Hi, we've made castings, mouldings and drive parts for other people's drones for years, and now we want a whole machine of our own: a crop-spraying multirotor drone for farmers and spraying contractors. Think 40,000 a year. It carries 40 litres (40 kg) and weighs 52 kg ready to fly with its battery, so 92 kg at takeoff. It uses the 14-cell pack our battery partner already builds: 52.2 V, 30 Ah, 12.1 kg. I want 7.5 minutes of fully laden flight from one pack, at about 11 kW. It should put out at least 14 litres a minute, with the droplet size set from the remote.

It works off field edges and pickup trucks. Flying, it has to stay within 3.5 m across, rotors included. Packed, it goes between the wheel arches, so 1.2 m wide at most. One person packs and unpacks it without tools, and swaps the battery and takes the tank out for cleaning the same way. If one motor stops, it must still come down under control. It may have to land with a full tank, so allow twice its weight on the ground. It should hold its height over uneven ground, see obstacles ahead and behind, and show the pilot how much liquid is left. Expect dust, sun, fertiliser and pesticide, and a hose-down every evening.

In house we have moulding, machining, pressing, die casting, welding, painting and electronics assembly. Around us are suppliers for nearly everything else: composites, forgings, extrusions, springs, rubber, blown and formed plastics, sintered parts, glass, gears, bearings and motors. Use whatever suits the volume.

## Design

**Lifting 92 kg inside 3.5 metres**

At takeoff the rotors carry 92 × 9.81 = 902 N. The 3.5 m limit decides how. Eight rotors in a flat ring 3.5 m in diameter can be no larger than 0.97 m, which gives 5.9 m² of disc and needs eight folding arms. Four stacked pairs of 1,372 mm rotors sweep the same 5.9 m² in plan with half the arms. Four single rotors would also do that, but then one stopped motor loses the aircraft. I take the pairs: four arms, eight rotors, the two of a pair turning opposite ways in planes 256 mm apart.

Each arm lifts 226 N and each rotor 113 N. Ideal hover power is 5.0 kW if the eight discs worked separately and 7.1 kW if each pair acts as one disc. The truth lies between, and that loss is the price of stacking. I allow 25 A a rotor: 8 × 25 × 52.2 = 10.4 kW, plus about 0.6 kW for spraying and electronics.

The rotors drive directly, without gears. A 48 rpm/V motor gives 60 / (2π × 48) = 0.2 N m per amp, so 31 A of phase current makes 6.2 N m in hover, against 10 N m lasting and 19 N m peak. If one motor stops, its partner has to find about 12.4 N m at 2,260 rpm. The torque is there for a short time. The speed margin is thin, since the motor runs only 2,500 rpm unloaded. Two 6805 bearings carry the bell, and 113 N of thrust is little against a static rating of about 2.6 kN each; their life under the rotor's tilting moment is to be worked out.

The blades are moulded in glass-filled nylon and swing on pivots for packing. Half a rotor's lift, 56 N, acts about 463 mm outside the neck: 26 N m over roughly 500 mm³ is 52 MPa, before the blade's own pull helps. The blade therefore rises 17 mm toward its tip, so that the pull takes part of the bending. Eye and neck are 13 to 14 mm thick, too thick for one sound shot, so a core is moulded first and the skin over it. A 15 mm steel bush sits in counterbores of bell and clamp and keeps the blade's pull off the M8 bolt.

**Arms that pass each other beside the tank**

The arm is a bought 50 × 46 mm carbon tube. At the mouth of its socket the moment is 226 N × 606 mm = 137 N m, which over 3,480 mm³ gives 39 MPa. An aluminium tube of the same section would be as strong as needed, but weighs about 210 g more per arm.

Folded arms all want the same space beside the tank. I tip the hinges so that the front arms fold back and up and the rear arms forward and down, and they lie in hooks on two levels.

For the lock, a plain pin is simplest, but it needs clearance. A tenth of a millimetre over the 74 mm between hinge and lock becomes 1 mm at the rotors, and it would hammer. An over-centre lever pulls the root hard against two ribs of the frame instead. An eccentric bush sets the preload; I estimate 2.8 kN for 90 N at the grip, still to be measured. That holds 2,800 × 0.074 = 207 N m, more than the 171 N m if the arm's whole thrust pushed sideways. A thumb catch keeps the lever shut. The proximity switch sees the open arm but not the lock, so the pilot still has to look at four levers. Since an unlocked arm can fold in flight, each catch needs a switch that sees the shut lever, and no rotor may start until all four are shut. Where the switch sits, and how its wires reach boards whose sockets are all taken, is to be worked out.

The centre is a ladder: two 30 × 60 × 2 mm side tubes, two cross tubes and a die-cast frame at each end with the hinge jaws. Leaving out the weights that relieve it, a side tube sees 226 N × 0.71 m = 160 N m at its cable slot. About 3,760 mm³ is left there, so the stress is 43 MPa, against a yield point of about 240 MPa in 6061-T6. Fatigue at the slot's ends is to be tested.

The legs are 25 × 2 mm tube bent into two hoops. At twice the weight each leg takes 451 N, acting about 92 mm off the top of a rear leg: 41 N m over 770 mm³ is 54 MPa.

**Spray from under a turning rotor**

Pressure nozzles tie droplet size to flow. A spinning disc lets the remote set each separately, so I hang one under each rear pair, where the downwash carries the spray into the crop. An outrigger round the blades would have to reach past 686 mm. Instead the motor's spindle is fixed and hollow. A lance screws into it and stands still while the lower rotor turns round it, and the 10 mm hose and the wires run down its 16.5 mm bore.

At 14,000 rpm the 78 mm disc has a rim speed of 57 m/s. Here is a real limit. Bringing 7 litres a minute up to that speed takes 0.117 kg/s × 1,466 rad/s × 0.039² m² = 0.26 N m, and the motor gives 0.08 lasting and 0.2 peak. Full speed lasts only up to about 2 litres a minute per disc. At full flow the disc turns at roughly 4,300 rpm and the drops are coarse.

Two pumps feed from one strainer. Magnets drive each impeller through a closed plastic cup, so no shaft seal meets the chemicals.

**Forty litres that lift out**

The tank hangs through the frame, which keeps the liquid low and central, and rests on three load cells of 50 kg each. These tell the pilot what is left. It lifts straight up after two push-in hoses and one sealed plug are parted. The battery drops between two guides behind it, on to a blade socket, and two sprung latches hold it.

**Making and wiring it**

At 40,000 a year, end frames, arm roots, stator carriers, motor bells and controller cases are die-cast A380, machined only at seats, bores and threads. That asks for draft and even walls. Lock levers and blade clamps are forged 6061. The nose and rear covers are moulded ASA, radar brackets and lance housings glass-filled nylon, the tank blown HDPE. Arm tubes, stators, magnets, radars, cameras, pumps' motors and valves are bought.

A power board at the rear shares out the 200 A, 50 A to each arm. Front-arm cables and signal trunks run inside the side tubes. One loom runs in each arm to two finned controllers, one on each side of the tube. The flight controller has a fused converter of its own, and a second source through a diode, so that a fault in the spraying circuits does not stop it.

Assembly starts with the ladder frame, then load cells, legs and boards. Each arm is built on the bench with its rotors and controllers, hung in its jaws, given its lock and catch, and connected. Covers follow, then the tank and the battery. The lance, controllers and blades can each be changed without taking the arm off.

**Against the brief**

- Tank volume: about 40.2 litres to the foot of the neck by estimate, but blown walls vary by more than that margin, so not shown; to be checked on the first mouldings, and the sump deepened if they hold less.
- 52 kg ready to fly: missed. I estimate 56 kg plus 2 kg of wiring. Until that comes out, the 92 kg limit allows about 34 kg of liquid, so the 40 kg payload is missed too. The 6 kg, and what the boards' coating and the changes below add, must come out of the blades and castings. The 16 solid nylon blades weigh about 0.31 kg each, 5 kg together, and hollow carbon fibre at a higher price might halve that; whether the castings can give the rest is to be worked out.
- 7.5 minutes at 11 kW: 1,375 of the pack's 1,566 Wh, at 92 kg; to be tested. A full tank at today's mass would shorten it. Stronger disc motors take about 0.66 kW × 2.9 minutes = 32 Wh more to empty a tank at 14 litres a minute.
- 14 litres a minute: to be tested. Droplet size is adjustable, but fine drops at full flow are missed. They need disc motors that last at 0.26 N m, so 0.26 × 1,466 = 380 W each at the shaft, with larger lance housings, leads, plugs and fuses. That adds mass and, at about 85% efficiency, draws 2 × 450 W instead of 2 × 120 W, about 0.66 kW more.
- Width flying: met from side to side, about 3.1 m. The front rotor axes are 1,707 mm apart and the rotors 1,372 mm across, and the lean of the lower ones adds about 20 mm. Corner to corner it is about 3.6 m. If the 3.5 m holds that way too, rotors 40 mm smaller on arms 30 mm shorter take off 40 + 2 × 30 = 100 mm; whether they still fold and turn clear of the covers is to be checked. They would draw about 3% more power and need faster motors: the partner of a stopped one would have to reach 2,260 × (1.372 / 1.332)² = 2,400 rpm, too close to the 2,500 rpm that today's motor runs unloaded. That is a question for the buyer.
- Width packed: met. The rear rotor axes lie 323 mm from the middle and the blades reach at most 190 mm outside them, so about 1.03 m.
- Packing, battery and tank without tools: met for folding and swapping; the lever force is to be tested. Without its battery the machine still weighs about 46 kg, too much for one person to lift on to a truck, so a ramp is to be worked out.
- One motor stopped: not shown. The partner's 2,260 rpm takes 2,260 / 48 = 47 V before the winding's own loss, which a nearly empty pack may not give. A faster winding, or lift moved to the other arms, is to be worked out and tested, along with the blade necks, whose load then doubles. That makes 104 MPa before the pull helps, about what damp glass-filled nylon bears; if the pull takes off too little, the necks must be thicker.
- Landing at twice the weight: to be tested. On flat ground the leg tubes see 54 MPa, against a yield point of about 110 MPa in 6061-T4; their brackets and a sideways landing are not proved.
- Ground, obstacles and liquid left: two radars, cameras and load cells are fitted; performance is to be tested.
- Hose-down: counted as missed for a direct jet until a jet test is passed, and the release waits for that. The covers stay open where the arms enter, and the plugs inside have no seals of their own. So both boards there are to be coated thickly with silicone, with their sockets and contacts kept clear, since potting would need a tray round each; and every plug and screw terminal under the covers is to get a silicone seal once it is connected, which makes them harder to repair. Sealed plugs would not fit, as the front board has 19. Until the test is passed, rinse those corners gently.
- Dust, sun, fertiliser and pesticide: not shown. The motors' fans draw dust and spray through the windings, so sealed bearings, coated windings and a sun-resistant nylon are to be specified, then tested with the farmers' chemicals.

**Still open**

Not yet in the model below:

- Lock switches, lighter parts, stronger disc motors, the silicone on boards and plugs, sealed bearings, coated windings, sun-resistant nylon, and a faster winding or shifted lift for a stopped motor: each holds up the release.
- Rotor size and arm length: they wait for the buyer's answer, and so does the release.

design.py (build123d, millimetres) builds the pieces and their assembly, and ends with product, the parts list, where each made piece names the folder of its shop programs. Its other words: bodies: what moves as one, the first standing still; joins: how the copies of a body hold; joints: a tree, each at 0 in the pose drawn; stops: copies that meet at the end of a range; order: each copy with the way it comes from, and how far; show: about six seconds of the product at work; limbs: a latch, tab or flap that bends as part of its piece; carries: the load of its use; yearly: how many are made in a year; spec: the ratings, loads, sizes and flows of such a product; drives: what moves each axis; tools: tool points with their payload; balances: it walks, flies, swims or balances; harnesses: wires and cables with their ends, holds and runs, cut to length. Part 1 of 4:

FILE: design.py
"""Crop-spraying drone: 40 litres, four folding arms, eight coaxial rotors, two centrifugal atomizers. The nose points to +y."""

from functools import cache
from math import acos, cos, radians, sin, sqrt, tan

from build123d import *


# ---- Centre frame: x across, y forward, z up, about the middle of the side tubes
BODY_AT, BODY_PITCH = (0, 27, 546), 9
ROOT_X, ROOT_Y = 205, 307  # where the arms leave the end frames
SIDE_X, SIDE_W, SIDE_H, SIDE_WALL = 167, 30, 60, 2
CROSS_Y, CROSS_W, CROSS_H, CROSS_WALL, CROSS_Z, CROSS_PORT = (-95, 241), 20, 40, 2, -7, 11
CROSS_LENGTH = 2 * SIDE_X - SIDE_W
HOSE_SLOT_Y, CABLE_SLOT_Y, HOSE_SLOT = -170, -20, (70, 18)
GUIDE_Y, GUIDE_SCREWS, GUIDE_H, GUIDE_T = -184, [(-15, 20), (15, 20)], 66, 8.5
RAIL_Y, RAIL_W, RAIL_H, RAIL_PLAY = 34, 4.4, 5, 0.4
HOOK_Y, HOOK_SCREWS = {"upper": -140, "lower": 120}, (-7.5, 7.5)
RIVET_NUT_D, RIVET_NUT_HEAD = 6, (9, 0.8)
SPIGOT, SPIGOT_L, SPIGOT_SEAT, SPIGOT_STOCK = (20.6, 55.8, 2), 52, 3.6, 0.7  # a channel, milled in line with the side tube
SPIGOT_X = SIDE_X + SIDE_W / 2 - SIDE_WALL - SPIGOT[0] / 2  # its back lies on the tube's outer wall
SPIGOT_SCREW_Y, SPIGOT_SCREW_Z = (215, 245), (-15, 15)
CELL_AT = [(-105, 0), (105, 0), (0, 1)]  # x, cross tube
CELL_SCREWS, CELL_CABLE_Z = (-40, -28), 21
PAD, PAD_H, CELL_H, TANK_SEATS = (22, 16, 3), 12, 16, [(38.5, -3.1), (38.9, 0.8)]  # height and slope of the tank's underside over each cross tube

# ---- End frames: y points away from the tank. Angles of the two ends
ENDS = {
    "front": dict(pitch=-4, lean=0, sweep=30, rise=8, cant=-5.5, fold=120, link=16, lever=106, leg_x=172, floor=-74),
    "rear": dict(pitch=4, lean=6, sweep=36, rise=-12, cant=9.5, fold=122, link=13, lever=113, leg_x=157, floor=-86),
}
WEB_Y, WEB, FRAME_H, KINK_X, WAIST_Y = -48.5, 3.5, 68, 125, -17
JAW_GAP, JAW_CAST, JAW_FROM, JAW_CUTTER = 58, 55, 188.5, 16
OUTER_DRAFT, INNER_DRAFT, FLOOR_SLOPE = 0.6, 1.1, 2.5
STOP_X, STOP_W, STOP_Z = 183.5, 8, 20
BOARD_POSTS, POST_Y = [(x, z) for x in (-104, 104) for z in (-19, 8)], -14
COVER_SCREW_X, TRAY_SCREW_X, FOOT_SCREW_Y = 72, 92, -32
SOCKET_SCREWS = (-38, 38)
BULKHEAD = {"front": [(137, -75.5, 5), (154, -46), (150, -32), (186, 32), (186, 55), (138, 106.5, 5)],
            "rear": [(106, -87.5, 5), (134, -44), (134, -38), (184, 29), (184, 46), (179, 50), (176, 81, 5), (134, 81, 5), (132, 63.5), (119.5, 67), (111, 82.5, 5), (75, 82.5, 5),
                     (69, 73.5), (53.5, 73.5), (53.5, 47.5)]}  # right half of the wall that shuts each cover toward tank and battery
BULKHEAD_T, BULKHEAD_GROMMET = 2, (44, -62)
POWER_BLADES, DATA_PINS, SOCKET_H, HOOD_W = (-14, 14), [(-4, -8), (4, -8)], 22, 105.6
LEG_TOP_Y, LEG_EARS, LEG_FLANGE = -22, 22, 6.5
MOUTH, MOUTH_X, MOUTH_Z = (17, 44, 4), SIDE_X - 3, -5.2  # the way from a side tube through the web
MOUTH_STEP = (2, 2.5)  # the spigot's core is so much wider and higher
LANES = {"load cell": (-2.5, 16.6, 3.9), "coax": (3, 16.6, 2.5), "power": (0, 6.8, 12.4), "trunk": (0, -5.4, 8), "bus": (0, -15, 6.8)}  # x, z and bore in it
PAST_HOSE = {"power": [(160.5, -245, 3), (160.5, HOSE_SLOT_Y, 3)], "trunk": [(168, -225, -15), (175.5, HOSE_SLOT_Y, -22), (175.5, -120, -22)]}  # along a side tube's walls; the hose rises between them

# ---- Fold and lock: x along the open arm, y toward the lock
HINGE_Y, LINK_AT, SHAFT_AT = -32, (-22, 42), (42, 42)
ROOT_H, ROOT_BACK, ROOT_FACED, PIP_Y = 56, -14, 25, -16
SLEEVE_D, SLEEVE_FROM, SLEEVE_TO, TUBE_SEAT = 56, 34, 150, 80
CAM_R, CAM_THROW, OVER_CENTRE, SHAFT_D = 9, 4, 5, 6
SADDLE_FACE, SADDLE_R, SADDLE_W = 5, 10, 18
ADJUSTER_D, ADJUSTER_PLAY, ADJUSTER_L, ADJUSTER_THROW, ADJUSTER_COLLAR = 10, 0.1, 35, 0.8, (14, 3)
LEVER_PIVOT = SHAFT_AT[0] - LINK_AT[0] + SADDLE_FACE + CAM_R + CAM_THROW * cos(radians(OVER_CENTRE)), -CAM_THROW * sin(radians(OVER_CENTRE))
LINK_LENGTH, LINK_EYE = LEVER_PIVOT[0], LEVER_PIVOT[1] + ADJUSTER_THROW
LINK_H, LINK_NECK, LEVER_CRANK, LEVER_LENGTH, LEVER_T = 56.6, 42.4, 10, 106, 7
DETECTOR_AT, DETECTOR_TURN = (-19, -29), 2  # its screw, and its angle toward the root
RIVET_X, RIVET_HOLE = 118, 4.9
COLLAR_D, COLLAR_FROM, COLLAR_TO, COLLAR_WINDOW, COLLAR_SCREWS = 55, -17, 18, 34, [(11, -32), (11, 32)]  # x from the tip of the shut lever's grip
CATCH_X, CATCH_T, CATCH_ROOT, CATCH_Y, CATCH_BITE = 2, 1.5, 22, 39.4, 2
UNLOCKED = {"lock catch": 10, "lock lever": 80, "lock link": 12}
HINGE_BOLT = dict(thread=8, pitch=1.25, shank=7.9, grip=66.8, length=80, head=14, height=4.5, key=5)
LEVER_BOLT = dict(thread=6, pitch=1, shank=5.9, grip=41.5, length=53, head=10.5, height=3.5, key=4)
WASHER_T = 1.6

# ---- Arm and motor pod: x outward along the arm, z along the rotor axis, about the pod's middle
ARM_LENGTH, TUBE_D, TUBE_WALL, TUBE_END, TUBE_BORE, POD_LEAN = 756, 50, 2, -30, 50.2, 3
ESC_X, ESC_L, ESC_W, ESC_H, ESC_FINS, ESC_FACE = -129, 106, 62, 20.5, 8, 28.5
ESC_CORNER, ESC_BOARD_Z, ESC_SLOT, BRACKET_X = (47, 25), 16, (64, 32), (-182, -76)
ESC_GASKET_T, ESC_GASKET_GAP, THERMAL_PAD_Y = 1, 0.8, 20.5
LENS_X, LENS_L, LENS_W, LAMP_PITCH = -46, 12, 42, 10
ESC_PORT, ESC_PORT_PAD = (-28.5, 9), 1.2  # a screw in each side shuts the hole through which the case is tested for leaks
BASE_L, BASE_W, BASE_Z, BASE_SCREW_X, BASE_BOSS_Z = 76, 64, 50, -58, 32
GUARD_SCREWS = [(-36, 42), (-36, -42)]
FOOT_CIRCLE, FOOT_BOSS, CLIP_RECESS, VENT_W, VENT_TOP = 56, 8, (35, 1.8), 18, 62
SPINDLE_D, SPINDLE_BORE, SPINDLE_TOP, SPINDLE_THREAD, SPINDLE_PILOT = 25, 19, 121, 14, (20.1, 3)
BEARING_D, BEARING_SEAT, BEARING_W, BEARING_Z = 37, 36.98, 7, (74, 110)  # 6805 in an N7 seat
STATOR_D, STATOR_H, STATOR_BORE, STATOR_Z, LEAD_R = 100, 33, 72, 65, 43
BELL_D, BELL_Z, BELL_TOP, BELL_SPIGOT, COVER_D, COVER_SCREW_R, SPOKE_TOP = 110, 104, 120, 106, 130, 51, 111
ROTOR_D, ROTOR_Z, PIVOT_R, BLADE_ROOT_D, BLADE_ROOT_T, BLADE_SWING = 1372, 128, 36, 32, 14, 115
CLAMP_Z, CLAMP_T, CLAMP_BOSS = 136.7, 7, 38
BUSH_D, BUSH_IN_BELL, BUSH_IN_CLAMP, PIVOT_BOSS = 15, 3, 2, 21
TIE_SPAN, TIE_Y, TIE_T, TIE_H, TIE_R, TIE_DRAFT = (18.5, 33), 7, 5, 12, 1.5, 2  # two ribs tie each pivot boss to the bell's hub
# Blade stations: distance from the pivot, leading edge, chord, pitch angle, thickness, rise
BLADE = [(34, 16, 34, 4, 12.6, 0), (70, 24, 62, 14, 11.4, 1), (120, 31, 88, 19, 10, 2.5), (180, 33, 96, 18, 9, 4), (260, 31, 91, 15, 8, 6),
         (360, 27, 80, 12, 6.8, 9), (470, 22, 67, 9.5, 5.4, 12), (570, 16, 55, 8, 3.9, 15), (ROTOR_D / 2 - PIVOT_R, 9, 44, 7, 2.4, 17)]
BLADE_EDGE = 0.8  # land on both edges
CORE_INSET, CORE_EYE_T = 3, 5  # of the blade's first shot
BLADE_GATE, CORE_GATE, GATE_STUB = (4, 4), (2.8, 2.8), 0.2
CORE_PIPS = [(200, 15), (320, 12), (440, 9)]  # distance from the pivot and lean
ROTOR_ANGLES = {("front", 1): (60, 142), ("front", -1): (18, 177), ("rear", -1): (50, 143), ("rear", 1): (74, 129)}

# ---- Lance, in the pod's frame
NOZZLE_X, NOZZLE_D, NOZZLE_TOP, NOZZLE_END, DISC_D, DISC_Z = -76, 50, -316, -378, 78, -390
LANCE_T, LANCE_WALL, LANCE_BORE = 38, 2.5, 16.5
LANCE_SCREWS = [(-24, -220), (-58, -284), (-32, -318)]
VALVE_TOP, VALVE_END, FEED_Z = -238, -286, -368
LANCE_NECK, FEED_D = -180, 14
ATOMIZER_SEAT, KEY_W, KEY_L, KEY_R = -358, 2, 8, 20  # the motor's face, and the keys that take its torque
FITTING_D, FITTING_DEPTH = 17, 13  # push-in socket for 10 mm tube, with its collet and O-ring inside

# ---- Landing gear, in the product's frame
LEG_D, LEG_WALL, LEG_BEND, TRACK, LEG_LEAN, SKID_Z, LEG_SOCKET = 25, 2, 60, 452, 7, 18, (10, 62)
SKID = [(-430, 0), (-255, 0), (-158, 60), (150, 60), (247, 0), (422, 0)]  # y, height up the hoop's plane
FEET_Y, FOOT_LUG, FOOT_LUG_T, LEG_BOLT = (-322, 316), 21, 4, 44
BAR_D, BAR_WALL, BAR_Z, BAR_GAP = 20, 1.5, {"rear": 215, "front": 277}, 14.5
CLAMP_SCREWS = [(22, 20), (22, -17)]
RADAR_D, RADAR_L, RADAR_BASE, RADAR_DROP, RADAR_X, RADAR_SCREW_R = 112, 120, 14, 70, -70, 44
RADAR_BOLT, RADAR_FLATS = 11, 28.6

# ---- Covers: corners are the centres of their edge radius, mirrored in x
COVER_R, COVER_WALL, COVER_RIM = 6, 2.5, WEB_Y + BULKHEAD_T + 0.1
ROOF = {"front": [(-60, 103), (102, 74)], "rear": [(-60, 77), (84, 73)]}  # y and z along the nose's top and the rear cover's ridges
ROOF_SCREW_X = {"front": 110, "rear": 93}
ANTENNA_AT, AERIAL_AT, EYE_AT, LAMP_AT = (155, 14), (122, 0), (66, 96), (96, -10)
NOSE_Y, NOSE_TIP, NOSE_SCREWS, TAB_X = 108, 168, [(-66, 66), (66, 66)], 85
NOSE_PANEL = [(84, -60, 102), (82, 94, 78), (90, -60, 80), (86, 97, 68)]  # raised round the radar and the cameras
NOSE_BROW = [(62, -60, 99), (60, 72, 96), (66, -60, 70), (64, 87, 72)]  # the facet between the cameras
WING = {"rear": (176, 66, 158, 7), "front": (190, 78, 172, 2)}  # half width, back, bumper x and z
FRONT_RADAR_AT, RADAR_EARS, RADAR_EAR_TOP = (0, 20, 119), 66, 1.4
CARRIER_SCREWS, MODULE_AT, MODULE_EARS = [(x, z) for x in (-86, 86) for z in (-46, 12)], (-54, 54, 48), 40

# ---- Tank, pumps and battery, in the centre frame
TANK_R, TANK_WALL, TANK_PARTING = 10, 3, [(-30, 60), (80, -140)]
TANK_TOP = [(172, -84, 185), (188, -30, 187), (156, 196, 166), (176, -104, 158), (156, -104, 49), (206, -30, 164), (205, -76, 154), (206, -30, 78),
            (205, -76, 80), (196, 150, 146), (196, 150, 84), (162, -30, 45), (146, 245, 49), (138, 245, 118)]
# The tank holds 40 litres below its neck
TANK_BELLY = [(138, -30, 60), (135, 80, -140), (120, 80, -268), (132, 216, 60), (131, 214, -110), (114, 212, -244), (132, -70, 60), (129, -56, -110), (114, -20, -238)]
TANK_SUMP = [(78, 80, -230), (76, 50, -230), (74, 200, -226), (40, 80, -340), (39, 50, -339), (36, 185, -322)]
GROOVE_PATH = [(-104, -20, 0), (-104, 183, 20), (-30, 188, 200), (196, 166, 40), (280, 85, 0)]  # y, z and radius of the groove over the top
TANK_CHANNEL = [(38, 28, -14), (38, 28, -420), (62, -120, 0), (62, -120, -420)]
CHANNEL_Y, SUMP_Y = 38, 40
NECK_AT, NECK_LEAN, NECK_D, CAP_D = (-137, -30, 240), 8, 104, 120
GASKET_T, GASKET_SQUEEZE, CAP_LIFT, CAP_BARB, BREATHER_D = 5, 1.9, 1.1, (1.2, -12.6), 9
BEAD_H, BEAD_TOP, BEAD_ROOT, BEAD_DRAFT = 3, -2, 1, 3  # the neck's bead: a lead-in above, a square shoulder below
LATCH_W, LATCH_ROOT, LATCH_SLIT, LATCH_TOP = 34, 49, 2, 19
PUMP_AT, PUMP_OUTLET, OUTLET_TOP, PUMP_FACE, PUMP_BOOT, PUMP_LUGS, PUMP_EARS = (0, 4, -315), 48, 46, 66, 122, 33, [(-20, 33), (20, 33)]
BOX_Z, BOX_EARS, METER_Y, METER_EARS, METER_PORT, GAUGE_Z = -66, 41, -94, 38, 18, -232
BATTERY_W, BATTERY_T, BATTERY_Z, BATTERY_SEAT = 286, 134, (-212, 92), 36
TONGUE_W, TONGUE_T, TONGUE_ROOT, TONGUE_BARB = 28, 3.5, -100, 3  # the pack's two latches
ARM_THRUST = 226  # newtons, at the 92 kg takeoff limit
BOARD_T, VOLTS, ROTOR_AMPS, PHASE_AMPS = 1.6, 52.2, 25, 31  # amps of one rotor in a laden hover

CUT = Mode.SUBTRACT
X, Y, Z = Vector(1, 0, 0), Vector(0, 1, 0), Vector(0, 0, 1)


# ---- Places
def point(frame, *at):
    return (frame * Pos(*at)).position


def way(frame, *along):
    return point(frame, *along) - frame.position


def facing(at, along):
    """A place whose z points along the given way."""
    return Plane(tuple(at), z_dir=along).location


def slope(angle):
    return tan(radians(angle))


def polar(radius, angle, *z):
    return (radius * cos(radians(angle)), radius * sin(radians(angle)), *z)


BODY = Pos(BODY_AT) * Rot(-BODY_PITCH, 0, 0)
FLIP = Rot(180, 0, 0)
END = {"front": BODY * Pos(0, ROOT_Y, 0) * Rot(ENDS["front"]["pitch"], 0, 0), "rear": BODY * Pos(0, -ROOT_Y, 0) * Rot(ENDS["rear"]["pitch"], 0, 180)}
NECK = Pos(NECK_AT) * Rot(0, -NECK_LEAN, 0)
PLINTH = Pos(FRONT_RADAR_AT) * Rot(BODY_PITCH - ENDS["front"]["pitch"], 0, 0)
TUBE_IN_POD = Rot(0, POD_LEAN, 0)


def jaw(end, hand=1):
    return Pos(hand * ROOT_X, 0, 0) * Rot(0, -hand * ENDS[end]["lean"], 0)


def knuckle(end, hand=1):
    return jaw(end, hand) * Rot(0, 0, 90 - hand * (90 - ENDS[end]["sweep"]))


def flange_z(y):
    """Half the height of an end frame, which has draft."""
    return FRAME_H / 2 - (y - WEB_Y) * slope(OUTER_DRAFT)


def sag(end):
    """Height of an end frame's middle, under its raised jaws."""
    return (KINK_X - ROOT_X) * slope(ENDS[end]["lean"])


def floor_of(end):
    """The underside of the cover of that end."""
    return Pos(0, 0, ENDS[end]["floor"]) * Rot(FLOOR_SLOPE, 0, 0)


def roof_of(end):
    """The top of the cover of that end, at its screws."""
    (y, z), (far_y, far_z) = ROOF[end]
    up = Vector(0, z - far_z, far_y - y).normalized()
    return Plane(Vector(0, y, z) + up * COVER_R, x_dir=X, z_dir=up).location * Pos(0, FOOT_SCREW_Y - 4 - y, 0)


SOCKET = Pos(0, FOOT_SCREW_Y, sag("rear") + flange_z(FOOT_SCREW_Y)) * Rot(-OUTER_DRAFT, 0, 0)


def leg_seat(end, hand):
    return jaw(end, hand) * Pos(hand * (ENDS[end]["leg_x"] - ROOT_X), LEG_TOP_Y, -flange_z(LEG_TOP_Y)) * Rot(OUTER_DRAFT, 0, 0)


def hoop_corners(side):
    """Corners of a leg hoop's centre line, from the rear frame to the front frame."""
    skid = [Vector(side * (TRACK / 2 - up * slope(LEG_LEAN)), y, SKID_Z + up) for y, up in SKID]
    return [(END["rear"] * leg_seat("rear", -side)).position, *skid, (END["front"] * leg_seat("front", side)).position]


def leg_line(end, side):
    """Top of a leg, and the way down it."""
    top, foot = hoop_corners(side)[:2] if end == "rear" else hoop_corners(side)[:-3:-1]
    return top, (foot - top).normalized()


def leg_bracket_place(end, side):
    """The bracket's place, z up the leg, and the angle between the leg and the frame's normal."""
    top, down = leg_line(end, side)
    normal = way(END[end] * leg_seat(end, side if end == "front" else -side), Z)
    return Plane(top, x_dir=down.cross(normal), z_dir=-down).location, normal.get_angle(-down)


def bar_joint(end, side):
    """Where a crossbar meets a leg: z up the leg, x toward the other leg."""
    top, down = leg_line(end, side)
    inward = X * -side
    return Plane(top + down * ((BAR_Z[end] - top.Z) / down.Z), x_dir=inward - down * inward.dot(down), z_dir=-down).location


def folded_tube(end, y):
    """Middle of the right arm's tube when folded, at y in the centre frame."""
    fold = Pos(0, HINGE_Y, 0) * Rot(0, 0, -ENDS[end]["fold"]) * Pos(0, -HINGE_Y, 0)
    arm = BODY.inverse() * END[end] * knuckle(end) * fold * Rot(0, -ENDS[end]["rise"], 0)
    at = arm.position + way(arm, X) * ((y - arm.position.Y) / way(arm, X).Y)
    return abs(at.X), at.Z


# ---- Sketches and features
def rounded_path(corners, radii, closed=True):
    """Lines through the corners, joined by arcs."""
    ends, edges = [], []
    for k, (corner, radius) in enumerate(zip(corners, radii)):
        if not radius:
            ends.append((corner, None, corner))
            continue
        back, on = (corners[k - 1] - corner).normalized(), (corners[(k + 1) % len(corners)] - corner).normalized()
        half = acos(back.dot(on)) / 2
        ends.append((corner + back * (radius / tan(half)), corner + (back + on).normalized() * (radius / sin(half) - radius), corner + on * (radius / tan(half))))
    for k, (start, middle, stop) in enumerate(ends):
        if (closed or k) and (start - ends[k - 1][2]).length > 1e-6:
            edges.append(Edge.make_line(ends[k - 1][2], start))
        if middle is not None:
            edges.append(Edge.make_three_point_arc(start, middle, stop))
    return Wire(edges)


def sketch(points):
    """A face in the XY plane through corners (x, y) or (x, y, radius)."""
    if sum(a[0] * b[1] - b[0] * a[1] for a, b in zip(points, [*points[1:], points[0]])) < 0:
        points = points[::-1]
    return Face(rounded_path([Vector(*p[:2]) for p in points], [p[2] if len(p) > 2 else 0 for p in points]))


def oblong(width, height, radius=0, x=0, y=0):
    return [(x + i * width / 2, y + j * height / 2, radius) for i, j in ((-1, -1), (1, -1), (1, 1), (-1, 1))]


def both_sides(half):
    """An outline from its right half."""
    return [*half, *((-p[0], *p[1:]) for p in half[::-1] if p[0])]


def both_edges(half):
    """An outline from its upper half."""
    return [*half, *((p[0], -p[1], *p[2:]) for p in half[::-1] if p[1])]


def prism(points, start, stop, draft=0, along="z", at=Location()):
    """The outline drawn from start to stop, narrowing by the draft. Its corners are (x, y) along z, (x, z) along y and (y, z) along x."""
    first, second, axis = {"z": (X, Y, Z), "y": (X, Z, Y), "x": (Y, Z, X)}[along]
    plane = Plane(axis * start, x_dir=first, z_dir=axis * (stop - start))
    face, rise = sketch([(p[0], p[1] * round(plane.y_dir.dot(second)), *p[2:]) for p in points]), Z * abs(stop - start)
    return at * plane.location * (Solid.extrude_taper(face, rise, draft) if draft else Solid.extrude(face, rise))


def pad(*sizes, mode=Mode.ADD, **how):
    add(prism(*sizes, **how), mode=mode)


def pocket(*sizes, **how):
    add(prism(*sizes, **how), mode=CUT)


def round_body(profile, at=Location(), arc=360):
    """The profile (radius, z) turned about z."""
    return at * Solid.revolve(Plane.XZ * sketch(profile), arc, Axis.Z)


def turn(profile, at=Location(), mode=Mode.ADD):
    add(round_body(profile, at), mode=mode)


def rod(at, along, diameter, length, draft=0):
    plane = Plane(tuple(at), z_dir=along)
    return Solid.make_cone(diameter / 2, diameter / 2 - length * slope(draft), length, plane) if draft else Solid.make_cylinder(diameter / 2, length, plane)


def bosses(places, along, diameter, length, draft=0):
    add([rod(at, along, diameter, length, draft) for at in places])


def holes(places, along, diameter, length, draft=0):
    add([rod(at, along, diameter, length, draft) for at in places], mode=CUT)


def drill(table):
    """Holes from a table of (mouth, way, diameter, depth, kind); kind is drill, ream or tap."""
    add([rod(at - along * 0.5, along, diameter, depth + 0.5) for at, along, diameter, depth, _ in table], mode=CUT)


def hole(frame, at, along, diameter, depth, kind="drill"):
    return point(frame, *at), way(frame, along), diameter, depth, kind


def faceted(corners, radius, mirrored=True):
    """A body of flat facets with rounded edges; the corners are the centres of the radius."""
    with BuildPart() as core:
        ConvexPolyhedron([*corners, *((-x, y, z) for x, y, z in corners if mirrored)])
        offset(amount=radius, kind=Kind.ARC)
    return core.part.solid()


def blended(body, radius):
    """The body with its creases rounded."""
    faces = {}
    for face in body.faces():
        for edge in face.edges():
            faces.setdefault(edge, []).append(face)
    creases = [edge for edge, pair in faces.items() if len(pair) == 2 and pair[0].normal_at(edge @ 0.5).get_angle(pair[1].normal_at(edge @ 0.5)) > 3]
    return body.solid().fillet(radius, creases)


def parted(points, reach, draft, at=Location()):
    """An outline in (x, z), drawn both ways from the parting plane y = 0."""
    return prism(points, 0, reach, draft, "y", at) + prism(points, 0, -reach, draft, "y", at)


def other_hand(piece, plane=Plane.XZ):
    with BuildPart() as part:
        add(piece)
        mirror(about=plane, mode=Mode.REPLACE)
    return part.part


def ring(outside, inside, height, z=0):
    with BuildPart() as part:
        with BuildSketch(Plane.XY.offset(z)):
            Circle(outside / 2)
            Circle(inside / 2, mode=CUT)
        extrude(amount=height)
    return part.part


def hexagon(across):
    return [polar(across / sqrt(3), 60 * k) for k in range(6)]


# ---- Standard parts
def make_cap_screw(d, length):
    head, key = {3: (5.5, 2.5), 4: (7, 3)}[d]
    with BuildPart() as part:
        turn([(0, -length), (d / 2, -length), (d / 2, 0), (head / 2, 0), (head / 2, d), (0, d)])
        pocket(hexagon(key), d, d / 2)
    return part.part


def make_button_screw(d, length):
    head, height, key = {3: (5.7, 1.65, 2), 4: (7.6, 2.2, 2.5), 5: (9.5, 2.75, 3), 8: (14, 4.4, 5)}[d]
    with BuildPart() as part:
        turn([(0, -length), (d / 2, -length), (d / 2, 0), (head / 2, 0), (head / 2, height / 3), (key * 0.7, height), (0, height)])
        pocket(hexagon(key), height, height / 3)
    return part.part


def make_tapping_screw(d, length):
    head, height = {2.9: (5.5, 2.4), 3.5: (6.6, 2.9)}[d]
    with BuildPart() as part:
        turn([(0, -length), (d / 10, -length), (d / 2, 0.8 * d - length), (d / 2, 0), (head / 2, 0), (head / 2, height / 2), (head / 3, height), (0, height)])
        pocket(hexagon(0.7 * d), height, height / 3)
    return part.part


def make_locknut(d):
    across, body, height = {4: (7, 3.2, 5), 5: (8, 4.7, 6.2), 6: (10, 5.2, 7), 8: (13, 6.8, 9.2)}[d]
    with BuildPart() as part:
        pad(hexagon(across), 0, body)
        bosses([(0, 0, body)], Z, across - 0.6, height - body, 20)
        holes([(0, 0, 0)], Z, d, height)
    return part.part


def make_rivet_nut():
    """As set in a 2 mm wall, without its bulge behind the wall."""
    across, height = RIVET_NUT_HEAD
    with BuildPart() as part:
        turn([(2, -8), (RIVET_NUT_D / 2, -8), (RIVET_NUT_D / 2, 0), (across / 2, 0), (across / 2, height), (2.3, height), (2.3, -2), (2, -2)])
    return part.part


def make_blind_rivet():
    """As set in sleeve and tube, without its bulge inside the tube."""
    with BuildPart() as part:
        turn([(0, -8), (RIVET_HOLE / 2, -8), (RIVET_HOLE / 2, 0), (4.75, 0), (4.75, 0.4), (3, 1.3), (1.4, 1.5), (1.4, 0), (0, 0)])
    return part.part


def make_spring_pin(d, length):
    """As squeezed in its hole; free, it is 0.4 larger."""
    with BuildPart() as part:
        bosses([(0, 0, 0)], Z, d + 0.06, length)
        chamfer(part.edges().filter_by(GeomType.CIRCLE), d / 10)
        holes([(0, 0, 0)], Z, 0.6 * d, length)
        pocket(oblong(d / 10, d, 0, 0, d / 2), 0, length)
    return part.part


def make_o_ring(bore, cord):
    with BuildPart() as part:
        Torus((bore + cord) / 2, cord / 2)
    return part.part


# ---- Centre frame
def channel(end, half, reach=60):
    """Right half of an end frame as seen along y: a band that rises to the jaw."""
    shift = half * slope(ENDS[end]["lean"] / 2)
    top, bottom = point(jaw(end), reach, 0, half), point(jaw(end), reach, 0, -half)
    kinks = [[(KINK_X - k * shift, sag(end) + k * half)] if shift else [] for k in (1, -1)]
    return [(-20, sag(end) + half), *kinks[0], (top.X, top.Z), (bottom.X, bottom.Z), *kinks[1], (-20, sag(end) - half)]


def spigot_place(end):
    """The end of a side tube on the frame's web; y runs along the tube, toward the frame."""
    return Rot(abs(ENDS[end]["pitch"]), 0, 0) * Pos(SIDE_X, WEB_Y / cos(radians(ENDS[end]["pitch"])), 0)


def cast_spigot(end):
    """Collar and spigot as they leave the die, with stock all round and a lead-in at the tip."""
    middle, tip, drop = spigot_place(end).position.Z, WEB_Y - SPIGOT_L, SPIGOT_L * slope(abs(ENDS[end]["pitch"]))
    side, half = SPIGOT[0] / 2 + SPIGOT_STOCK, SPIGOT[1] / 2 + SPIGOT_STOCK
    top, bottom = middle + half - drop, middle - half - drop
    profile = [(WEB_Y, middle + half), (tip + 3, top), (tip, top - 1.8), (tip, bottom + 2), (tip + 3, bottom + 0.4), (WEB_Y, bottom - 0.1)]
    plan = [(-side, WEB_Y), (0.5 - side, tip), (side - 1.6, tip), (side - 0.3, tip + 3), (side + 0.2, WEB_Y)]
    collar = prism(oblong(SIDE_W + 0.4, SIDE_H + 2.6, 3, SIDE_X, middle - 1.3), WEB_Y, WEB_Y - 8, 1, "y")
    return (prism(profile, 100, 220, along="x") & prism(plan, -60, 60, at=Pos(SPIGOT_X, 0, 0))) + (collar & prism(oblong(99, 99), 9, -SPIGOT_SEAT - 0.5, along="y", at=spigot_place(end)))


def spigot_outline(hand):
    return oblong(*SPIGOT, hand * SPIGOT_X)


def spigot_screws(side, k):
    """Seats on a side tube, in the centre frame: four in its outer wall, and one each where the rotors' lift presses the spigot on its roof and floor."""
    near, far = (k * y for y in SPIGOT_SCREW_Y)
    wall = [facing((side * (SIDE_X + SIDE_W / 2), y, z), X * side) for y in (near, far) for z in SPIGOT_SCREW_Z]
    return [*wall, facing((side * SIDE_X, far, SIDE_H / 2), Z), facing((side * SIDE_X, near, -SIDE_H / 2), -Z)]


@cache
def end_frame_casting(end):
    flat = Rot(0, 0, ENDS[end]["sweep"])
    lobe = [(*tuple(point(flat, x, y, 0))[:2], 10) for x, y in ((14, -37), (14, 22), (-8, 54), (-34, 54))]
    plan = [(-ROOT_X - 30, WEB_Y - 1), (lobe[0][0] + 0.6, WEB_Y - 1), *lobe, (116 - ROOT_X, WAIST_Y, 12), (-ROOT_X - 30, WAIST_Y)]
    inside = WEB_Y + WEB
    with BuildPart() as part:
        pad(channel(end, FRAME_H / 2), WEB_Y, 50, OUTER_DRAFT, "y")
        pad(plan, -80, 80, at=jaw(end), mode=Mode.INTERSECT)
        room = prism(channel(end, JAW_CAST / 2 + (55 - inside) * slope(INNER_DRAFT), 70), 55, WEB_Y - 2, INNER_DRAFT, "y")
        web = prism([(-300, inside), (0.7, inside), (1.2, WEB_Y - 5), (-300, WEB_Y - 5)], -90, 90, at=jaw(end))
        add(room - web, mode=CUT)
        behind_root = prism([(ROOT_BACK - 100 * slope(1), -100), (ROOT_BACK + 100 * slope(1), 100), (-150, 0)], -50, 50, at=knuckle(end))
        for k in (1, -1):  # ribs that the open arm bears on
            add(prism(oblong(STOP_W, 12, 0, STOP_X - ROOT_X, k * (STOP_Z + 5)), inside - 1, 8, 0.8, "y", jaw(end)) & behind_root)
        pad(oblong(STOP_W - 1.5, JAW_GAP, 0, STOP_X - ROOT_X), inside - 1, inside + 9, 1, "y", jaw(end))
        bosses([(x, inside - 1, z) for x, z in BOARD_POSTS if x > 0], Y, 9, POST_Y - inside + 1, 1)
        add(cast_spigot(end))
        pad(both_sides(BULKHEAD[end]), WEB_Y, WEB_Y + BULKHEAD_T, along="y")
        pocket(oblong(*MOUTH, MOUTH_X, MOUTH_Z), WEB_Y - SPIGOT_L - 1, inside + 0.5, 0.8, "y")
        wider, higher = MOUTH_STEP
        pocket(oblong(MOUTH[0] + wider, MOUTH[1] + higher, 2.5, MOUTH_X + wider / 2, MOUTH_Z + higher / 2), WEB_Y - SPIGOT_L - 1, WEB_Y if end == "front" else inside + 0.5, 0.8, "y")
        under = [tuple(point(floor_of(end), 0, y, COVER_WALL))[1:] for y in (WEB_Y - 5, -20)]  # foot for the cover
        foot = prism([*under, (under[1][0], under[1][1] + 5), (inside, under[1][1] + 5.6), (inside, sag(end) - 31), (under[0][0], sag(end) - 31)], 50, 110, along="x")
        add(foot & prism(oblong(38, 300, 0, (COVER_SCREW_X + TRAY_SCREW_X) / 2), WEB_Y, 0, 1.5, "y"))
        top = roof_of(end).position.Z  # post under the cover's roof
        post = both_sides([(2.8, top - 8.2), (2.8, sag(end) + 31), (6, sag(end) + 31), (6, top + 5)])
        add(prism(post, WEB_Y, -28, 1, "y", Pos(ROOF_SCREW_X[end], 0, 0)) & prism(oblong(300, 99), -COVER_WALL, -99, at=roof_of(end)))
        split(bisect_by=Plane.YZ)
        mirror(about=Plane.YZ)
    return part.part


def end_frame_holes(end):
    table = [hole(Location(), (x, POST_Y, z), -Y, 4, 10, "tap") for x, z in BOARD_POSTS]
    for hand in (1, -1):
        side = hand if end == "front" else -hand
        table += [hole(knuckle(end, hand), (x, hand * y, 34), -Z, 8, 69, "ream") for x, y in ((0, HINGE_Y), LINK_AT)]
        place, lean = leg_bracket_place(end, side)
        table += [hole(END[end].inverse() * place * Rot(-lean, 0, 0), (x, 0, 0), Z, 5, 15, "tap") for x in (-LEG_EARS, LEG_EARS)]
        table += [hole(END[end].inverse() * BODY * seat, (0, 0, -SIDE_WALL), -Z, 5, 9.5, "tap") for seat in spigot_screws(side, side * hand)]
        table += [hole(floor_of(end), (hand * x, FOOT_SCREW_Y, COVER_WALL), Z, 4, 8, "tap") for x in (COVER_SCREW_X, TRAY_SCREW_X)]
        table += [hole(knuckle(end, hand), (DETECTOR_AT[0], hand * DETECTOR_AT[1], 34), -Z, 3.2, 6), hole(roof_of(end), (hand * ROOF_SCREW_X[end], 0, -COVER_WALL), -Z, 4, 8, "tap")]
    if end == "front":
        return table + [hole(Location(), (BULKHEAD_GROMMET[0], WEB_Y, BULKHEAD_GROMMET[1]), Y, 8, BULKHEAD_T + 1)]
    return table + [hole(SOCKET, (x, 0, 0), -Z, 4, 8, "tap") for x in SOCKET_SCREWS]


def make_end_frame(end):
    with BuildPart() as part:
        add(end_frame_casting(end))
        for hand in (1, -1):
            pocket(oblong(80, JAW_GAP, JAW_CUTTER / 2 + 0.5, hand * (JAW_FROM - ROOT_X + 40)), 60, WEB_Y + WEB + 1, along="y", at=jaw(end, hand))
            pocket(oblong(60, JAW_GAP, JAW_CUTTER / 2 + 0.5, hand * 32), 0, WEB_Y - 1, along="y", at=jaw(end, hand))
            in_line = Pos(-SIDE_X, 0, 0) * spigot_place(end)
            add(prism(oblong(50, 80, 0, hand * SIDE_X), -SPIGOT_SEAT, -70, along="y", at=in_line) - prism(spigot_outline(hand), 0, -80, along="y", at=in_line), mode=CUT)
        drill(end_frame_holes(end))
    return part.part


def side_tube_holes():
    outer, inner = Pos(SIDE_W / 2, 0, 0), Pos(-SIDE_W / 2, 0, 0)
    ports = [(0, y, CROSS_Z + z) for y in CROSS_Y for z in (-CROSS_PORT, CROSS_PORT)]
    return [
        *(hole(Pos(-SIDE_X, 0, 0) * seat, (0, 0, 0), -Z, 5.3, 4) for k in (1, -1) for seat in spigot_screws(1, k)),
        *(hole(outer, at, -X, 10.5, 4) for at in ports),  # for the driver
        *(hole(inner, at, X, 5.5, 4) for at in ports),
        *(hole(outer, (0, y + step, 0), -X, RIVET_NUT_D, 4) for y in HOOK_Y.values() for step in HOOK_SCREWS),
        *(hole(inner, (0, GUIDE_Y + y, z), X, RIVET_NUT_D, 4) for y, z in GUIDE_SCREWS),
        hole(inner, (0, CROSS_Y[0], CELL_CABLE_Z), X, 8, 4),
    ]


def side_tube_end(end):
    return ROOT_Y + WEB_Y / cos(radians(ENDS[end]["pitch"])) - SPIGOT_SEAT


@cache
def make_side_tube():
    """The right one."""
    with BuildPart() as part:
        pad(oblong(SIDE_W, SIDE_H, 3), -side_tube_end("rear"), side_tube_end("front"), along="y")
        pocket(oblong(SIDE_W - 2 * SIDE_WALL, SIDE_H - 2 * SIDE_WALL, 1), -ROOT_Y, ROOT_Y, along="y")
        for y in (HOSE_SLOT_Y, CABLE_SLOT_Y):
            pocket(oblong(HOSE_SLOT[1], HOSE_SLOT[0], 8, 0, y), -SIDE_H, 0)
        drill(side_tube_holes())
    return part.part


@cache
def cross_tube_stock():
    """An extrusion with two screw ports."""
    with BuildPart() as part:
        pad(oblong(CROSS_W, CROSS_H, 2), -CROSS_LENGTH / 2, CROSS_LENGTH / 2, along="x")
        inner, port = CROSS_W / 2 - CROSS_WALL, CROSS_PORT - 4.5
        pocket(both_sides([(4.5, -port, 3), (4.5, -16.5, 1), (inner, -16.5, 1), (inner, 16.5, 1), (4.5, 16.5, 1), (4.5, port, 3)]), -CROSS_LENGTH, CROSS_LENGTH, along="x")
    return part.part


def cross_tube_holes():
    ports = [hole(Location(), (k * CROSS_LENGTH / 2, 0, z), X * -k, 5, 16, "tap") for k in (1, -1) for z in (-CROSS_PORT, CROSS_PORT)]
    return ports + [hole(Location(), (x + (step if x >= 0 else -step), 0, CROSS_H / 2), -Z, 4, 8, "tap") for x, _ in CELL_AT for step in CELL_SCREWS]


def make_cross_tube():
    with BuildPart() as part:
        add(cross_tube_stock())
        drill(cross_tube_holes())
    return part.part


def make_load_cell():
    """Bending beam; its free end is at the origin."""
    with BuildPart() as part:
        pad([(-47, 0), (-21, 0), (-21, 2), (12, 2), (12, CELL_H), (-21, CELL_H), (-21, 8), (-47, 8)], -8, 8, along="y")
        holes([(-12, -8, 9)], Y, 8, 16)
        holes([(x, 0, 0) for x in CELL_SCREWS], Z, 4.5, 8)
    return part.part


def make_tank_pad():
    with BuildPart() as part:
        pad(oblong(*PAD), 0, PAD_H)
    return part.part


def make_tank_seat():
    """Welded under the tank; it drops over a load cell's pad, and keeps the tank clear of the frame."""
    length, width, radius = PAD
    with BuildPart() as part:
        pad(oblong(length + 8, width + 6, radius + 3), 0, 6.5, 2)
        pocket(oblong(length + 1.4, width + 1.4, radius + 0.7), 6.5, 0, 6)
    return part.part


def make_hook(which):
    """Cradle and finger that a folded arm lies in, with a rib along them; x from the side tube's outer face."""
    end, up = ("front", 1) if which == "upper" else ("rear", -1)
    x, z = folded_tube(end, HOOK_Y[which])
    x, z = x - SIDE_X - SIDE_W / 2, z * up
    seat, roof = x - TUBE_D / 2 - (0.05 if up > 0 else 0.9), z + TUBE_D / 2 + 5
    band = [(0, -24), (4, -24), (4, 23), (seat, z - 18), (seat, roof, 24), (x + 8, roof), (x + 20, roof + 3), (x + 19, roof + 7), (x + 7.5, roof + 4), (seat - 4, roof + 4, 28),
            (seat - 4, z - 16), (0, 25.5)]
    rib = [(1, -22), (6, -22), (18, 14, 12), (seat - 2, z - 17.5), (seat - 2, roof + 2, 26), (x + 8, roof + 2), (x + 16, roof + 5), (x + 12, roof + 9), (seat - 13, roof + 14, 32),
           (seat - 17, z - 6, 5), (1, 38)]
    with BuildPart() as part:
        for outline, reach in ((band, 11), (oblong(4, 24, 0, 2), 14), (rib, 2)):
            add(parted([(p[0], p[1] * up, *p[2:]) for p in outline], reach, 0.6))
        holes([(-1, y, 0) for y in HOOK_SCREWS], X, 4.5, 6)
        holes([(0, y, 0) for y in HOOK_SCREWS], X, RIVET_NUT_HEAD[0] + 0.6, RIVET_NUT_HEAD[1], 3)
    return part.part


def make_battery_guide():
    """On the inner face of a side tube, z toward the battery. Two rails run in the pack's grooves, and its latch catches under the lower rim."""
    low, top, half = BATTERY_SEAT - GUIDE_H, BATTERY_SEAT, RAIL_W / 2
    with BuildPart() as part:
        pad(oblong(90, GUIDE_H, 4, 0, (low + top) / 2), 0, GUIDE_T, 0.6)
        pocket(oblong(84, GUIDE_H - 6, 2, 0, (low + top) / 2), GUIDE_T, 3, 1)
        for x in (-RAIL_Y, RAIL_Y):
            pad(both_sides([(half, low + 0.5), (half, top - 7), (0.8, top - 0.5)]), 2, GUIDE_T + RAIL_H, 0.6, at=Pos(x, 0, 0))
        holes([(*at, 0) for at in GUIDE_SCREWS], Z, 4.5, 4)
        holes([(*at, 0) for at in GUIDE_SCREWS], Z, RIVET_NUT_HEAD[0] + 0.6, RIVET_NUT_HEAD[1], 3)
    return part.part


def make_battery():
    """In the centre frame, about the middle of its slot."""
    low, top = BATTERY_Z
    half, socket = BATTERY_W / 2, Pos(0, -GUIDE_Y, 0) * BODY.inverse() * END["rear"] * SOCKET
    groove, catch = (RAIL_W + RAIL_PLAY) / 2, BATTERY_SEAT - GUIDE_H - 0.1
    tongue = [(0, TONGUE_ROOT), (0, catch - 20), (TONGUE_BARB, catch - 3), (TONGUE_BARB, catch), (0, catch), (0, top - 40), (7, top - 32), (7, top - 8), (-TONGUE_T, top - 8), (-TONGUE_T, TONGUE_ROOT)]
    with BuildPart() as part:
        pad(oblong(BATTERY_W, BATTERY_T, 8), low + 12, top)
        chamfer(part.edges().group_by(Axis.Z)[-1], 5)
        for k in (1, -1):
            pad(oblong(36, BATTERY_T + 1, 8, k * (half - 17.8)), low + 6, low + 24)  # corner guards, which taper to lead the pack in
            pad(oblong(36, BATTERY_T + 1, 8, k * (half - 17.8)), low + 6, low, 35)
            pad(oblong(28, 84, 4, k * (half + 6)), BATTERY_SEAT, top - 14)  # shoulders that lie on the guides
            for y in (-RAIL_Y, RAIL_Y):
                pocket(both_sides([(9, low), (groove, low + 30), (groove, BATTERY_SEAT)]), k * (half + 1), k * (half - RAIL_H - 0.5), along="x", at=Pos(0, y, 0))
            pocket(oblong(50, TONGUE_W + 3, 0, k * (half + 11)), TONGUE_ROOT, top)
            pad([(k * (half + x), z) for x, z in tongue], -TONGUE_W / 2, TONGUE_W / 2, along="y")  # latch; a thumb on its top lets it go
        pad(oblong(96, 50, 6, 0, -BATTERY_T / 2 - 8), 53.5, 65)  # connector nose
        pad([*both_sides([(112, top - 2), (50, top + 24, 200)]), *both_sides([(-98, top - 2), (-49, top + 18, 194)])], -12, 12, along="y")  # handle
        bosses([(0, -40, top)], Z, 20, 2)  # power button
        for x in POWER_BLADES:  # its sprung contacts float in these pockets
            at = point(socket, x, 0, SOCKET_H)
            pocket(oblong(20, 4.6, 0, at.X, at.Y), 50, 63)
        holes([point(socket, *at, SOCKET_H) for at in DATA_PINS], Z, 4, 12)
    return part.part


def make_battery_socket():
    """Two power blades and two pins for the pack's data on a block, soldered to the power board."""
    upright = Rot(ENDS["rear"]["pitch"] + OUTER_DRAFT, 0, 0)
    with BuildPart() as part:
        pad(oblong(90, 20, 4), 0, 4)
        pad(oblong(60, 40, 0, 0, 8), 0, SOCKET_H)
        pocket(oblong(200, 200), POST_Y, 40, along="y", at=SOCKET.inverse())
        for x in POWER_BLADES:
            pad(oblong(18, 3), -2, 12, at=Pos(x, 0, SOCKET_H) * upright)
        bosses([(*at, SOCKET_H - 1) for at in DATA_PINS], way(upright, Z), 2, 11)
        holes([(x, 0, 0) for x in SOCKET_SCREWS], Z, 4.5, 4)
    return part.part


def make_socket_hood():
    """Lines the rear cover's notch, and sheds spills forward, away from the power board; z from the socket's top."""
    with BuildPart() as part:
        pad(oblong(HOOD_W, 60, 2, 0, -6.8), 26, 0, 1)
        pocket(oblong(HOOD_W - 5, 55, 1, 0, -6.8), 26, 1.6, 1)
        pocket(oblong(200, 200), WEB_Y - FOOT_SCREW_Y, -50, along="y")
        for x in POWER_BLADES:
            pocket(oblong(18, 3, 0, x), 0, 2)
        holes([(*at, 0) for at in DATA_PINS], Z, 2, 2)
    return part.part


def make_frame_grommet():
    """Slit to each bore, so that it goes round cables that have their plugs on."""
    width, height, radius = MOUTH
    with BuildPart() as part:
        pad(oblong(width - 1.2, height - 1.2, radius - 0.6), 0, -WEB - 1.5, 1)
        pad(oblong(width + 2, height + 2, radius + 1), 0, 1.5)
        for x, z, bore in LANES.values():
            holes([(x, -z, 2)], -Z, bore, 10)
            pocket(oblong(12, 0.8, 0, x + (6 if x >= 0 else -6), -z), 2, -8)
    return part.part


def make_slot_edging():
    length, width = HOSE_SLOT
    with BuildPart() as part:
        for grow, start, stop, mode in ((2, 0, 1, Mode.ADD), (0, 0, -SIDE_WALL, Mode.ADD), (0.7, -SIDE_WALL, -3, Mode.ADD), (-1.2, 1, -3, CUT)):
            pad(oblong(width + 2 * grow, length + 2 * grow, 8 + grow), start, stop, mode=mode)
    return part.part


def make_cell_grommet():
    with BuildPart() as part:
        turn([(2, 1.5), (6, 1.5), (6, 0), (4, 0), (4, -SIDE_WALL), (4.7, -SIDE_WALL), (4, -3.5), (2, -3.5)])
    return part.part


def make_detector():
    """Proximity switch under the jaw's top flange. Its head is set 0.7 from the back of the open arm's aluminium root, by turning it on its screw."""
    with BuildPart() as part:
        pad([(-4, 0), (4, 0), (4, -2), (20, -2), (20, -10), (-4, -10)], -4, 4, along="x")
        holes([(0, 0, 0)], -Z, 3, 7)
    return part.part


# ---- Landing gear
def hoop_path(side):
    corners = hoop_corners(side)
    return [corners[0] + leg_line("rear", side)[1] * LEG_SOCKET[0], *corners[1:-1], corners[-1] + leg_line("front", side)[1] * LEG_SOCKET[0]]


def hoop_holes(side):
    return [hole(leg_bracket_place(end, side)[0], (0, LEG_D / 2, -LEG_BOLT), -Y, 5.5, LEG_D + 1) for end in ENDS]


def make_leg_hoop(side):
    corners = hoop_path(side)
    with BuildPart() as part:
        with BuildSketch(Plane(corners[0], z_dir=corners[1] - corners[0])):
            Circle(LEG_D / 2)
            Circle(LEG_D / 2 - LEG_WALL, mode=CUT)
        sweep(path=rounded_path(corners, [0, *[LEG_BEND] * len(SKID), 0], closed=False))
        drill(hoop_holes(side))
    return part.part


def leg_flange(end):
    return Rot(-leg_bracket_place(end, 1)[1], 0, 0)

@cache
def leg_bracket_casting(end):
    depth, flange = LEG_SOCKET[1], leg_flange(end)
    with BuildPart() as part:
        bosses([(0, 0, 20)], -Z, 34, depth + 20, 0.8)
        pad(oblong(13, 37, 2), 20, -depth + 6, 0.5)  # flats for the cross bolt
        add(prism(both_sides([(12, -20, 10), (30, -7, 6), (30, 7, 6), (12, 20, 10)]), 20, -30, 1) & prism(oblong(99, 99), 5, -LEG_FLANGE, at=flange))
        pocket(oblong(150, 150), 0, 60, at=flange)
        holes([(0, 0, -depth)], Z, LEG_D - 0.4, depth + 20, 1)
    return part.part


def leg_bracket_holes(end):
    return [hole(Location(), (0, 0, -LEG_SOCKET[1]), Z, LEG_D + 0.2, LEG_SOCKET[1] - LEG_SOCKET[0]), hole(Location(), (0, 18, -LEG_BOLT), -Y, 5.5, 37),
            *(hole(leg_flange(end), (x, 0, 0), -Z, 5.5, LEG_FLANGE + 1) for x in (-LEG_EARS, LEG_EARS))]


def make_leg_bracket(end):
    with BuildPart() as part:
        add(leg_bracket_casting(end))
        drill(leg_bracket_holes(end))
    return part.part


def make_foot():
    """Half of a shoe round the skid, with a flared sole and a lug for its bolt; x along the skid, y up."""
    with BuildPart() as part:
        bosses([(-14, 0, 0)], X, 32, 28)
        pad(both_sides([(19, -SKID_Z, 1), (14, -6)]), 0, 13, 1)
        pad(both_sides([(14, 10), (7, FOOT_LUG + 7, 7)]), 0, FOOT_LUG_T, 1)
        holes([(-20, 0, 0)], X, LEG_D, 40)
        holes([(0, FOOT_LUG, 0)], Z, 4.2, FOOT_LUG_T)
        split(bisect_by=Plane.XY)
    return part.part


def crossbar_length(end):
    return round(2 * (bar_joint(end, 1).position.X - BAR_GAP))


def crossbar_holes(end):
    return [hole(Location(), (x, -BAR_D / 2, 0), Y, 4.2, BAR_D + 1) for x in (RADAR_X - RADAR_BOLT, RADAR_X + RADAR_BASE + RADAR_L + RADAR_BOLT) if end == "rear"]


def make_crossbar(end):
    with BuildPart() as part:
        with BuildSketch(Plane.YZ):
            Circle(BAR_D / 2)
            Circle(BAR_D / 2 - BAR_WALL, mode=CUT)
        extrude(amount=crossbar_length(end) / 2, both=True)
        if crossbar_holes(end):
            drill(crossbar_holes(end))
    return part.part


BAR_IN_CLAMP = way(bar_joint("rear", -1).inverse(), X)


def make_bar_clamp(half):
    """Half a tee with its gusset. The half at +y takes the screws' heads."""
    with BuildPart() as part:
        turn(both_edges([(0, 36.5), (LEG_D / 2 - 1, 36.5), (LEG_D / 2 + 3, 35)]))
        turn([(0, 0), (BAR_D / 2 + 3, 0), (BAR_D / 2 + 3, 55), (BAR_D / 2 - 1, 56.5), (0, 56.5)], facing((0, 0, 0), BAR_IN_CLAMP))
        pad([(8, -33), (20, -31, 4), (42, -4), (40, 14), (20, 33, 4), (8, 34)], 0, half * 3.5, 2, "y")
        bosses([(x, 0, z) for x, z in CLAMP_SCREWS], Y * half, 9, 5 if half > 0 else 10, 1)
        holes([(0, 0, -40)], Z, LEG_D, 80)
        holes([(0, 0, 0)], BAR_IN_CLAMP, BAR_D, 60)
        holes([(x, 0, z) for x, z in CLAMP_SCREWS], Y * half, 4 if half > 0 else 2.9, 11, 0.6)
        pocket(oblong(200, 200), half * 0.3, -half * 30, along="y")
    return part.part


def radar_bracket_moulding(guard):
    """Hangs the rear radar from the crossbar, which passes at y = RADAR_DROP. The right one runs down to a guard."""
    lower = [(52, -26, 20), (0, -104, 10)] if guard else [(52, -52, 40)]
    outline = both_sides([(15, RADAR_DROP + 15, 12), (52, 22, 20), *lower])
    with BuildPart() as part:
        pad(outline, 0, 4, 2)
        bosses([(0, RADAR_DROP, 0)], Z, BAR_D + 7, 18, 0.6)
        pad(oblong(RADAR_FLATS + 0.15, 9, 0, 0, RADAR_DROP), 0, 18, 0.6)  # flats for the cross bolt
        holes([(0, RADAR_DROP, 18)], -Z, BAR_D + 0.45, 18, 0.6)
        holes([(0, 0, 4)], -Z, 68, 4, 2)
        holes([(x, 0, 0) for x in (-RADAR_SCREW_R, RADAR_SCREW_R)], Z, 4.5, 4)
    return part.part


def make_radar_bracket(guard):
    with BuildPart() as part:
        add(radar_bracket_moulding(guard))
        drill(radar_bracket_holes())
    return part.part


def radar_bracket_holes():
    return [hole(Location(), (RADAR_FLATS / 2, RADAR_DROP, RADAR_BOLT), -X, 4.2, RADAR_FLATS + 1)]


def make_radome():
    with BuildPart() as part:
        turn([(0, 0), (RADAR_D / 2, 0), (RADAR_D / 2 - 1, RADAR_L, 6), (0, RADAR_L)])
    return part.part


def make_rear_radome():
    with BuildPart() as part:
        add(make_radome())
        holes([(x, 0, RADAR_L) for x in (-RADAR_SCREW_R, RADAR_SCREW_R)], -Z, 4, 8)
    return part.part


def make_rear_radar_base():
    with BuildPart() as part:
        turn([(0, -42), (33, -42, 4), (33, 0), (RADAR_D / 2 + 1, 0, 2), (RADAR_D / 2 + 1, RADAR_BASE), (0, RADAR_BASE)])
        turn([(0, -42), (7, -42), (7, -56), (5, -58), (4, -72), (0, -72)], Pos(0, 22, 0))  # cable boot
        holes([(x, 0, 0) for x in (-RADAR_SCREW_R, RADAR_SCREW_R)], Z, 4, 8)
    return part.part


def make_front_radar_base():
    with BuildPart() as part:
        turn([(0, 0), (RADAR_D / 2 + 2, 0), (RADAR_D / 2 + 0.5, 24), (0, 24)])
        pad(oblong(2 * RADAR_EARS + 12, 12, 5), 0, 3)
        for x in (-RADAR_EARS, RADAR_EARS):
            seat = PLINTH.inverse() * Pos(FRONT_RADAR_AT) * Pos(x, 0, 0)
            turn([(0, -1), (4, -1), (4, 1), (0, 1)], seat)
            turn([(0, -2), (1.9, -2), (1.9, RADAR_EAR_TOP), (4, RADAR_EAR_TOP), (4, 6), (0, 6)], seat, CUT)
    return part.part


# ---- Fold and lock
def socket_of(end):
    return Rot(0, -ENDS[end]["rise"], 0) * Rot(0, 90, 0)


def root_core(end):
    """The cored bore of an arm root."""
    return round_body([(0, -40), (18.8, -40), (20, 35), (22.4, 41), (23.1, TUBE_SEAT + 0.5), (23.7, TUBE_SEAT + 0.5), (24.8, SLEEVE_TO + 2), (0, SLEEVE_TO + 2)], socket_of(end))


@cache
def root_casting(end):
    back = lambda y: ROOT_BACK + abs(y) * slope(1)
    plate = [(ROOT_BACK, 0), (back(44), -44, 12), (11, -44, 11), (23, -20, 8), (24, 0), (22, 30, 8), (back(30), 30, 3)]
    lug = [(SHAFT_AT[0] - 24, 0), (SHAFT_AT[0] + 9, 0), (SHAFT_AT[0] + 6.8, SHAFT_AT[1] + 7, 6.5), (SHAFT_AT[0] - 6, SHAFT_AT[1] + 7, 6.5)]
    radius = SLEEVE_D / 2
    with BuildPart() as part:
        turn([(0, -30), (23, -30), (23, 6), (radius, SLEEVE_FROM + 4), (radius, SLEEVE_TO - 1), (radius - 1, SLEEVE_TO), (0, SLEEVE_TO)], socket_of(end))
        pocket([(ROOT_BACK, 0), (back(50), 50), (-60, 50), (-60, -50), (back(50), -50)], -50, 50)
        for low, high in ((22.8, 28.9), (-28.9, -22.8)):
            add(prism(plate, -40, 40) & parted(oblong(200, high - low, 0, 0, (low + high) / 2), 50, 0.8))
        add(prism([(back(10), -10), *plate[1:4], (23.5, -10)], -40, 40) & parted(oblong(200, 7), 50, 1))  # middle knuckle
        for x, width in ((ROOT_BACK + 1, 8), (5, 4.5), (22, 8)):  # bulkheads tie the cheeks to the neck
            add(prism(plate, -40, 40) & parted(oblong(width, 52, 0, x), 26, 1))
        for k in (1, -1):
            add(prism(lug, -40, 40) & parted(oblong(200, 7.4, 0, 0, k * 12.5), 52, 1))
        add(root_core(end), mode=CUT)
    return part.part


def root_holes():
    return [hole(Location(), (0, HINGE_Y, ROOT_H / 2), -Z, 8, ROOT_H + 1, "ream"), hole(Location(), (*SHAFT_AT, 16), -Z, SHAFT_D, 33, "ream"),
            *(hole(Location(), (0, PIP_Y, k * ROOT_H / 2), Z * -k, 4.2, 2.5) for k in (1, -1))]


def rivet_holes(end):
    """They clock the tube, and so set the cant of its rotors."""
    place = Rot(0, -ENDS[end]["rise"], 0) * Rot(-ENDS[end]["cant"], 0, 0)
    return [hole(place, (RIVET_X, 0, k * SLEEVE_D / 2), Z * -k, RIVET_HOLE, 5) for k in (1, -1)]


@cache
def make_arm_root(end):
    """The root whose lock is at +y: front right or rear left."""
    with BuildPart() as part:
        add(root_casting(end))
        for k in (1, -1):
            pocket(oblong(60, 120, 0, ROOT_FACED - 30), k * ROOT_H / 2, k * 45)
        holes([point(socket_of(end), 0, 0, TUBE_SEAT)], way(socket_of(end), Z), TUBE_BORE, 80)
        drill(root_holes() + rivet_holes(end))
    return part.part


def make_friction_plate():
    """The hinge bolt's locknut sets its squeeze between root and jaw."""
    with BuildPart() as part:
        pad(oblong(24, 44, 11.5, 0, HINGE_Y + 10), 0, (JAW_GAP - ROOT_H) / 2)
        bosses([(0, PIP_Y, 0)], -Z, 4, 1.5, 2)
        holes([(0, HINGE_Y, 0)], Z, 8.3, 1)
    return part.part


def make_shoulder_bolt(thread, pitch, shank, grip, length, head, height, key):
    with BuildPart() as part:
        turn([(0, -length), (thread / 2, -length), (thread / 2, -grip - pitch), (thread / 2 - 0.325 * pitch, -grip - pitch), (thread / 2 - 0.325 * pitch, -grip), (shank / 2, -grip + 0.7),
              (shank / 2, 0), (head / 2, 0), (head / 2, height - 1.5), (head / 2 - 1.5, height), (0, height)])
        pocket(hexagon(key), height, height - key / 2)
    return part.part


LINK_BACK = 13  # outer face of the link's web


def link_room():
    inner = [(-14, LINK_H / 2 - 4), (15, LINK_H / 2 - 4, 6), (39, LINK_NECK / 2 - 3.8, 10), (LINK_LENGTH + 14, LINK_NECK / 2 - 3.8)]
    web = prism([(-20, LINK_BACK - 3), (LINK_LENGTH - 8.2, LINK_BACK - 3), (LINK_LENGTH - 7.8, LINK_BACK + 3), (-20, LINK_BACK + 3)], -40, 40)
    return prism(both_edges(inner), -9, LINK_BACK + 1, 1, "y") - web


@cache
def link_casting():
    with BuildPart() as part:
        pad(both_edges([(-12, LINK_H / 2 + 0.15), (16, LINK_H / 2 + 0.15, 10), (40, LINK_NECK / 2 + 0.15, 6), (LINK_LENGTH + 12, LINK_NECK / 2 + 0.15)]), -9, LINK_BACK, 1, "y")
        pad([(-9.5, -9), (LINK_LENGTH + 9, -9), (LINK_LENGTH + 8, LINK_BACK + 0.5, 11), (-8.5, LINK_BACK + 0.5, 2)], -40, 40, mode=Mode.INTERSECT)
        add(link_room(), mode=CUT)
    return part.part


def link_holes():
    return [hole(Location(), (0, 0, LINK_H / 2), -Z, 8, LINK_H + 1, "ream"), hole(Location(), (LINK_LENGTH, LINK_EYE, LINK_NECK / 2), -Z, 6, LINK_NECK + 1, "ream")]
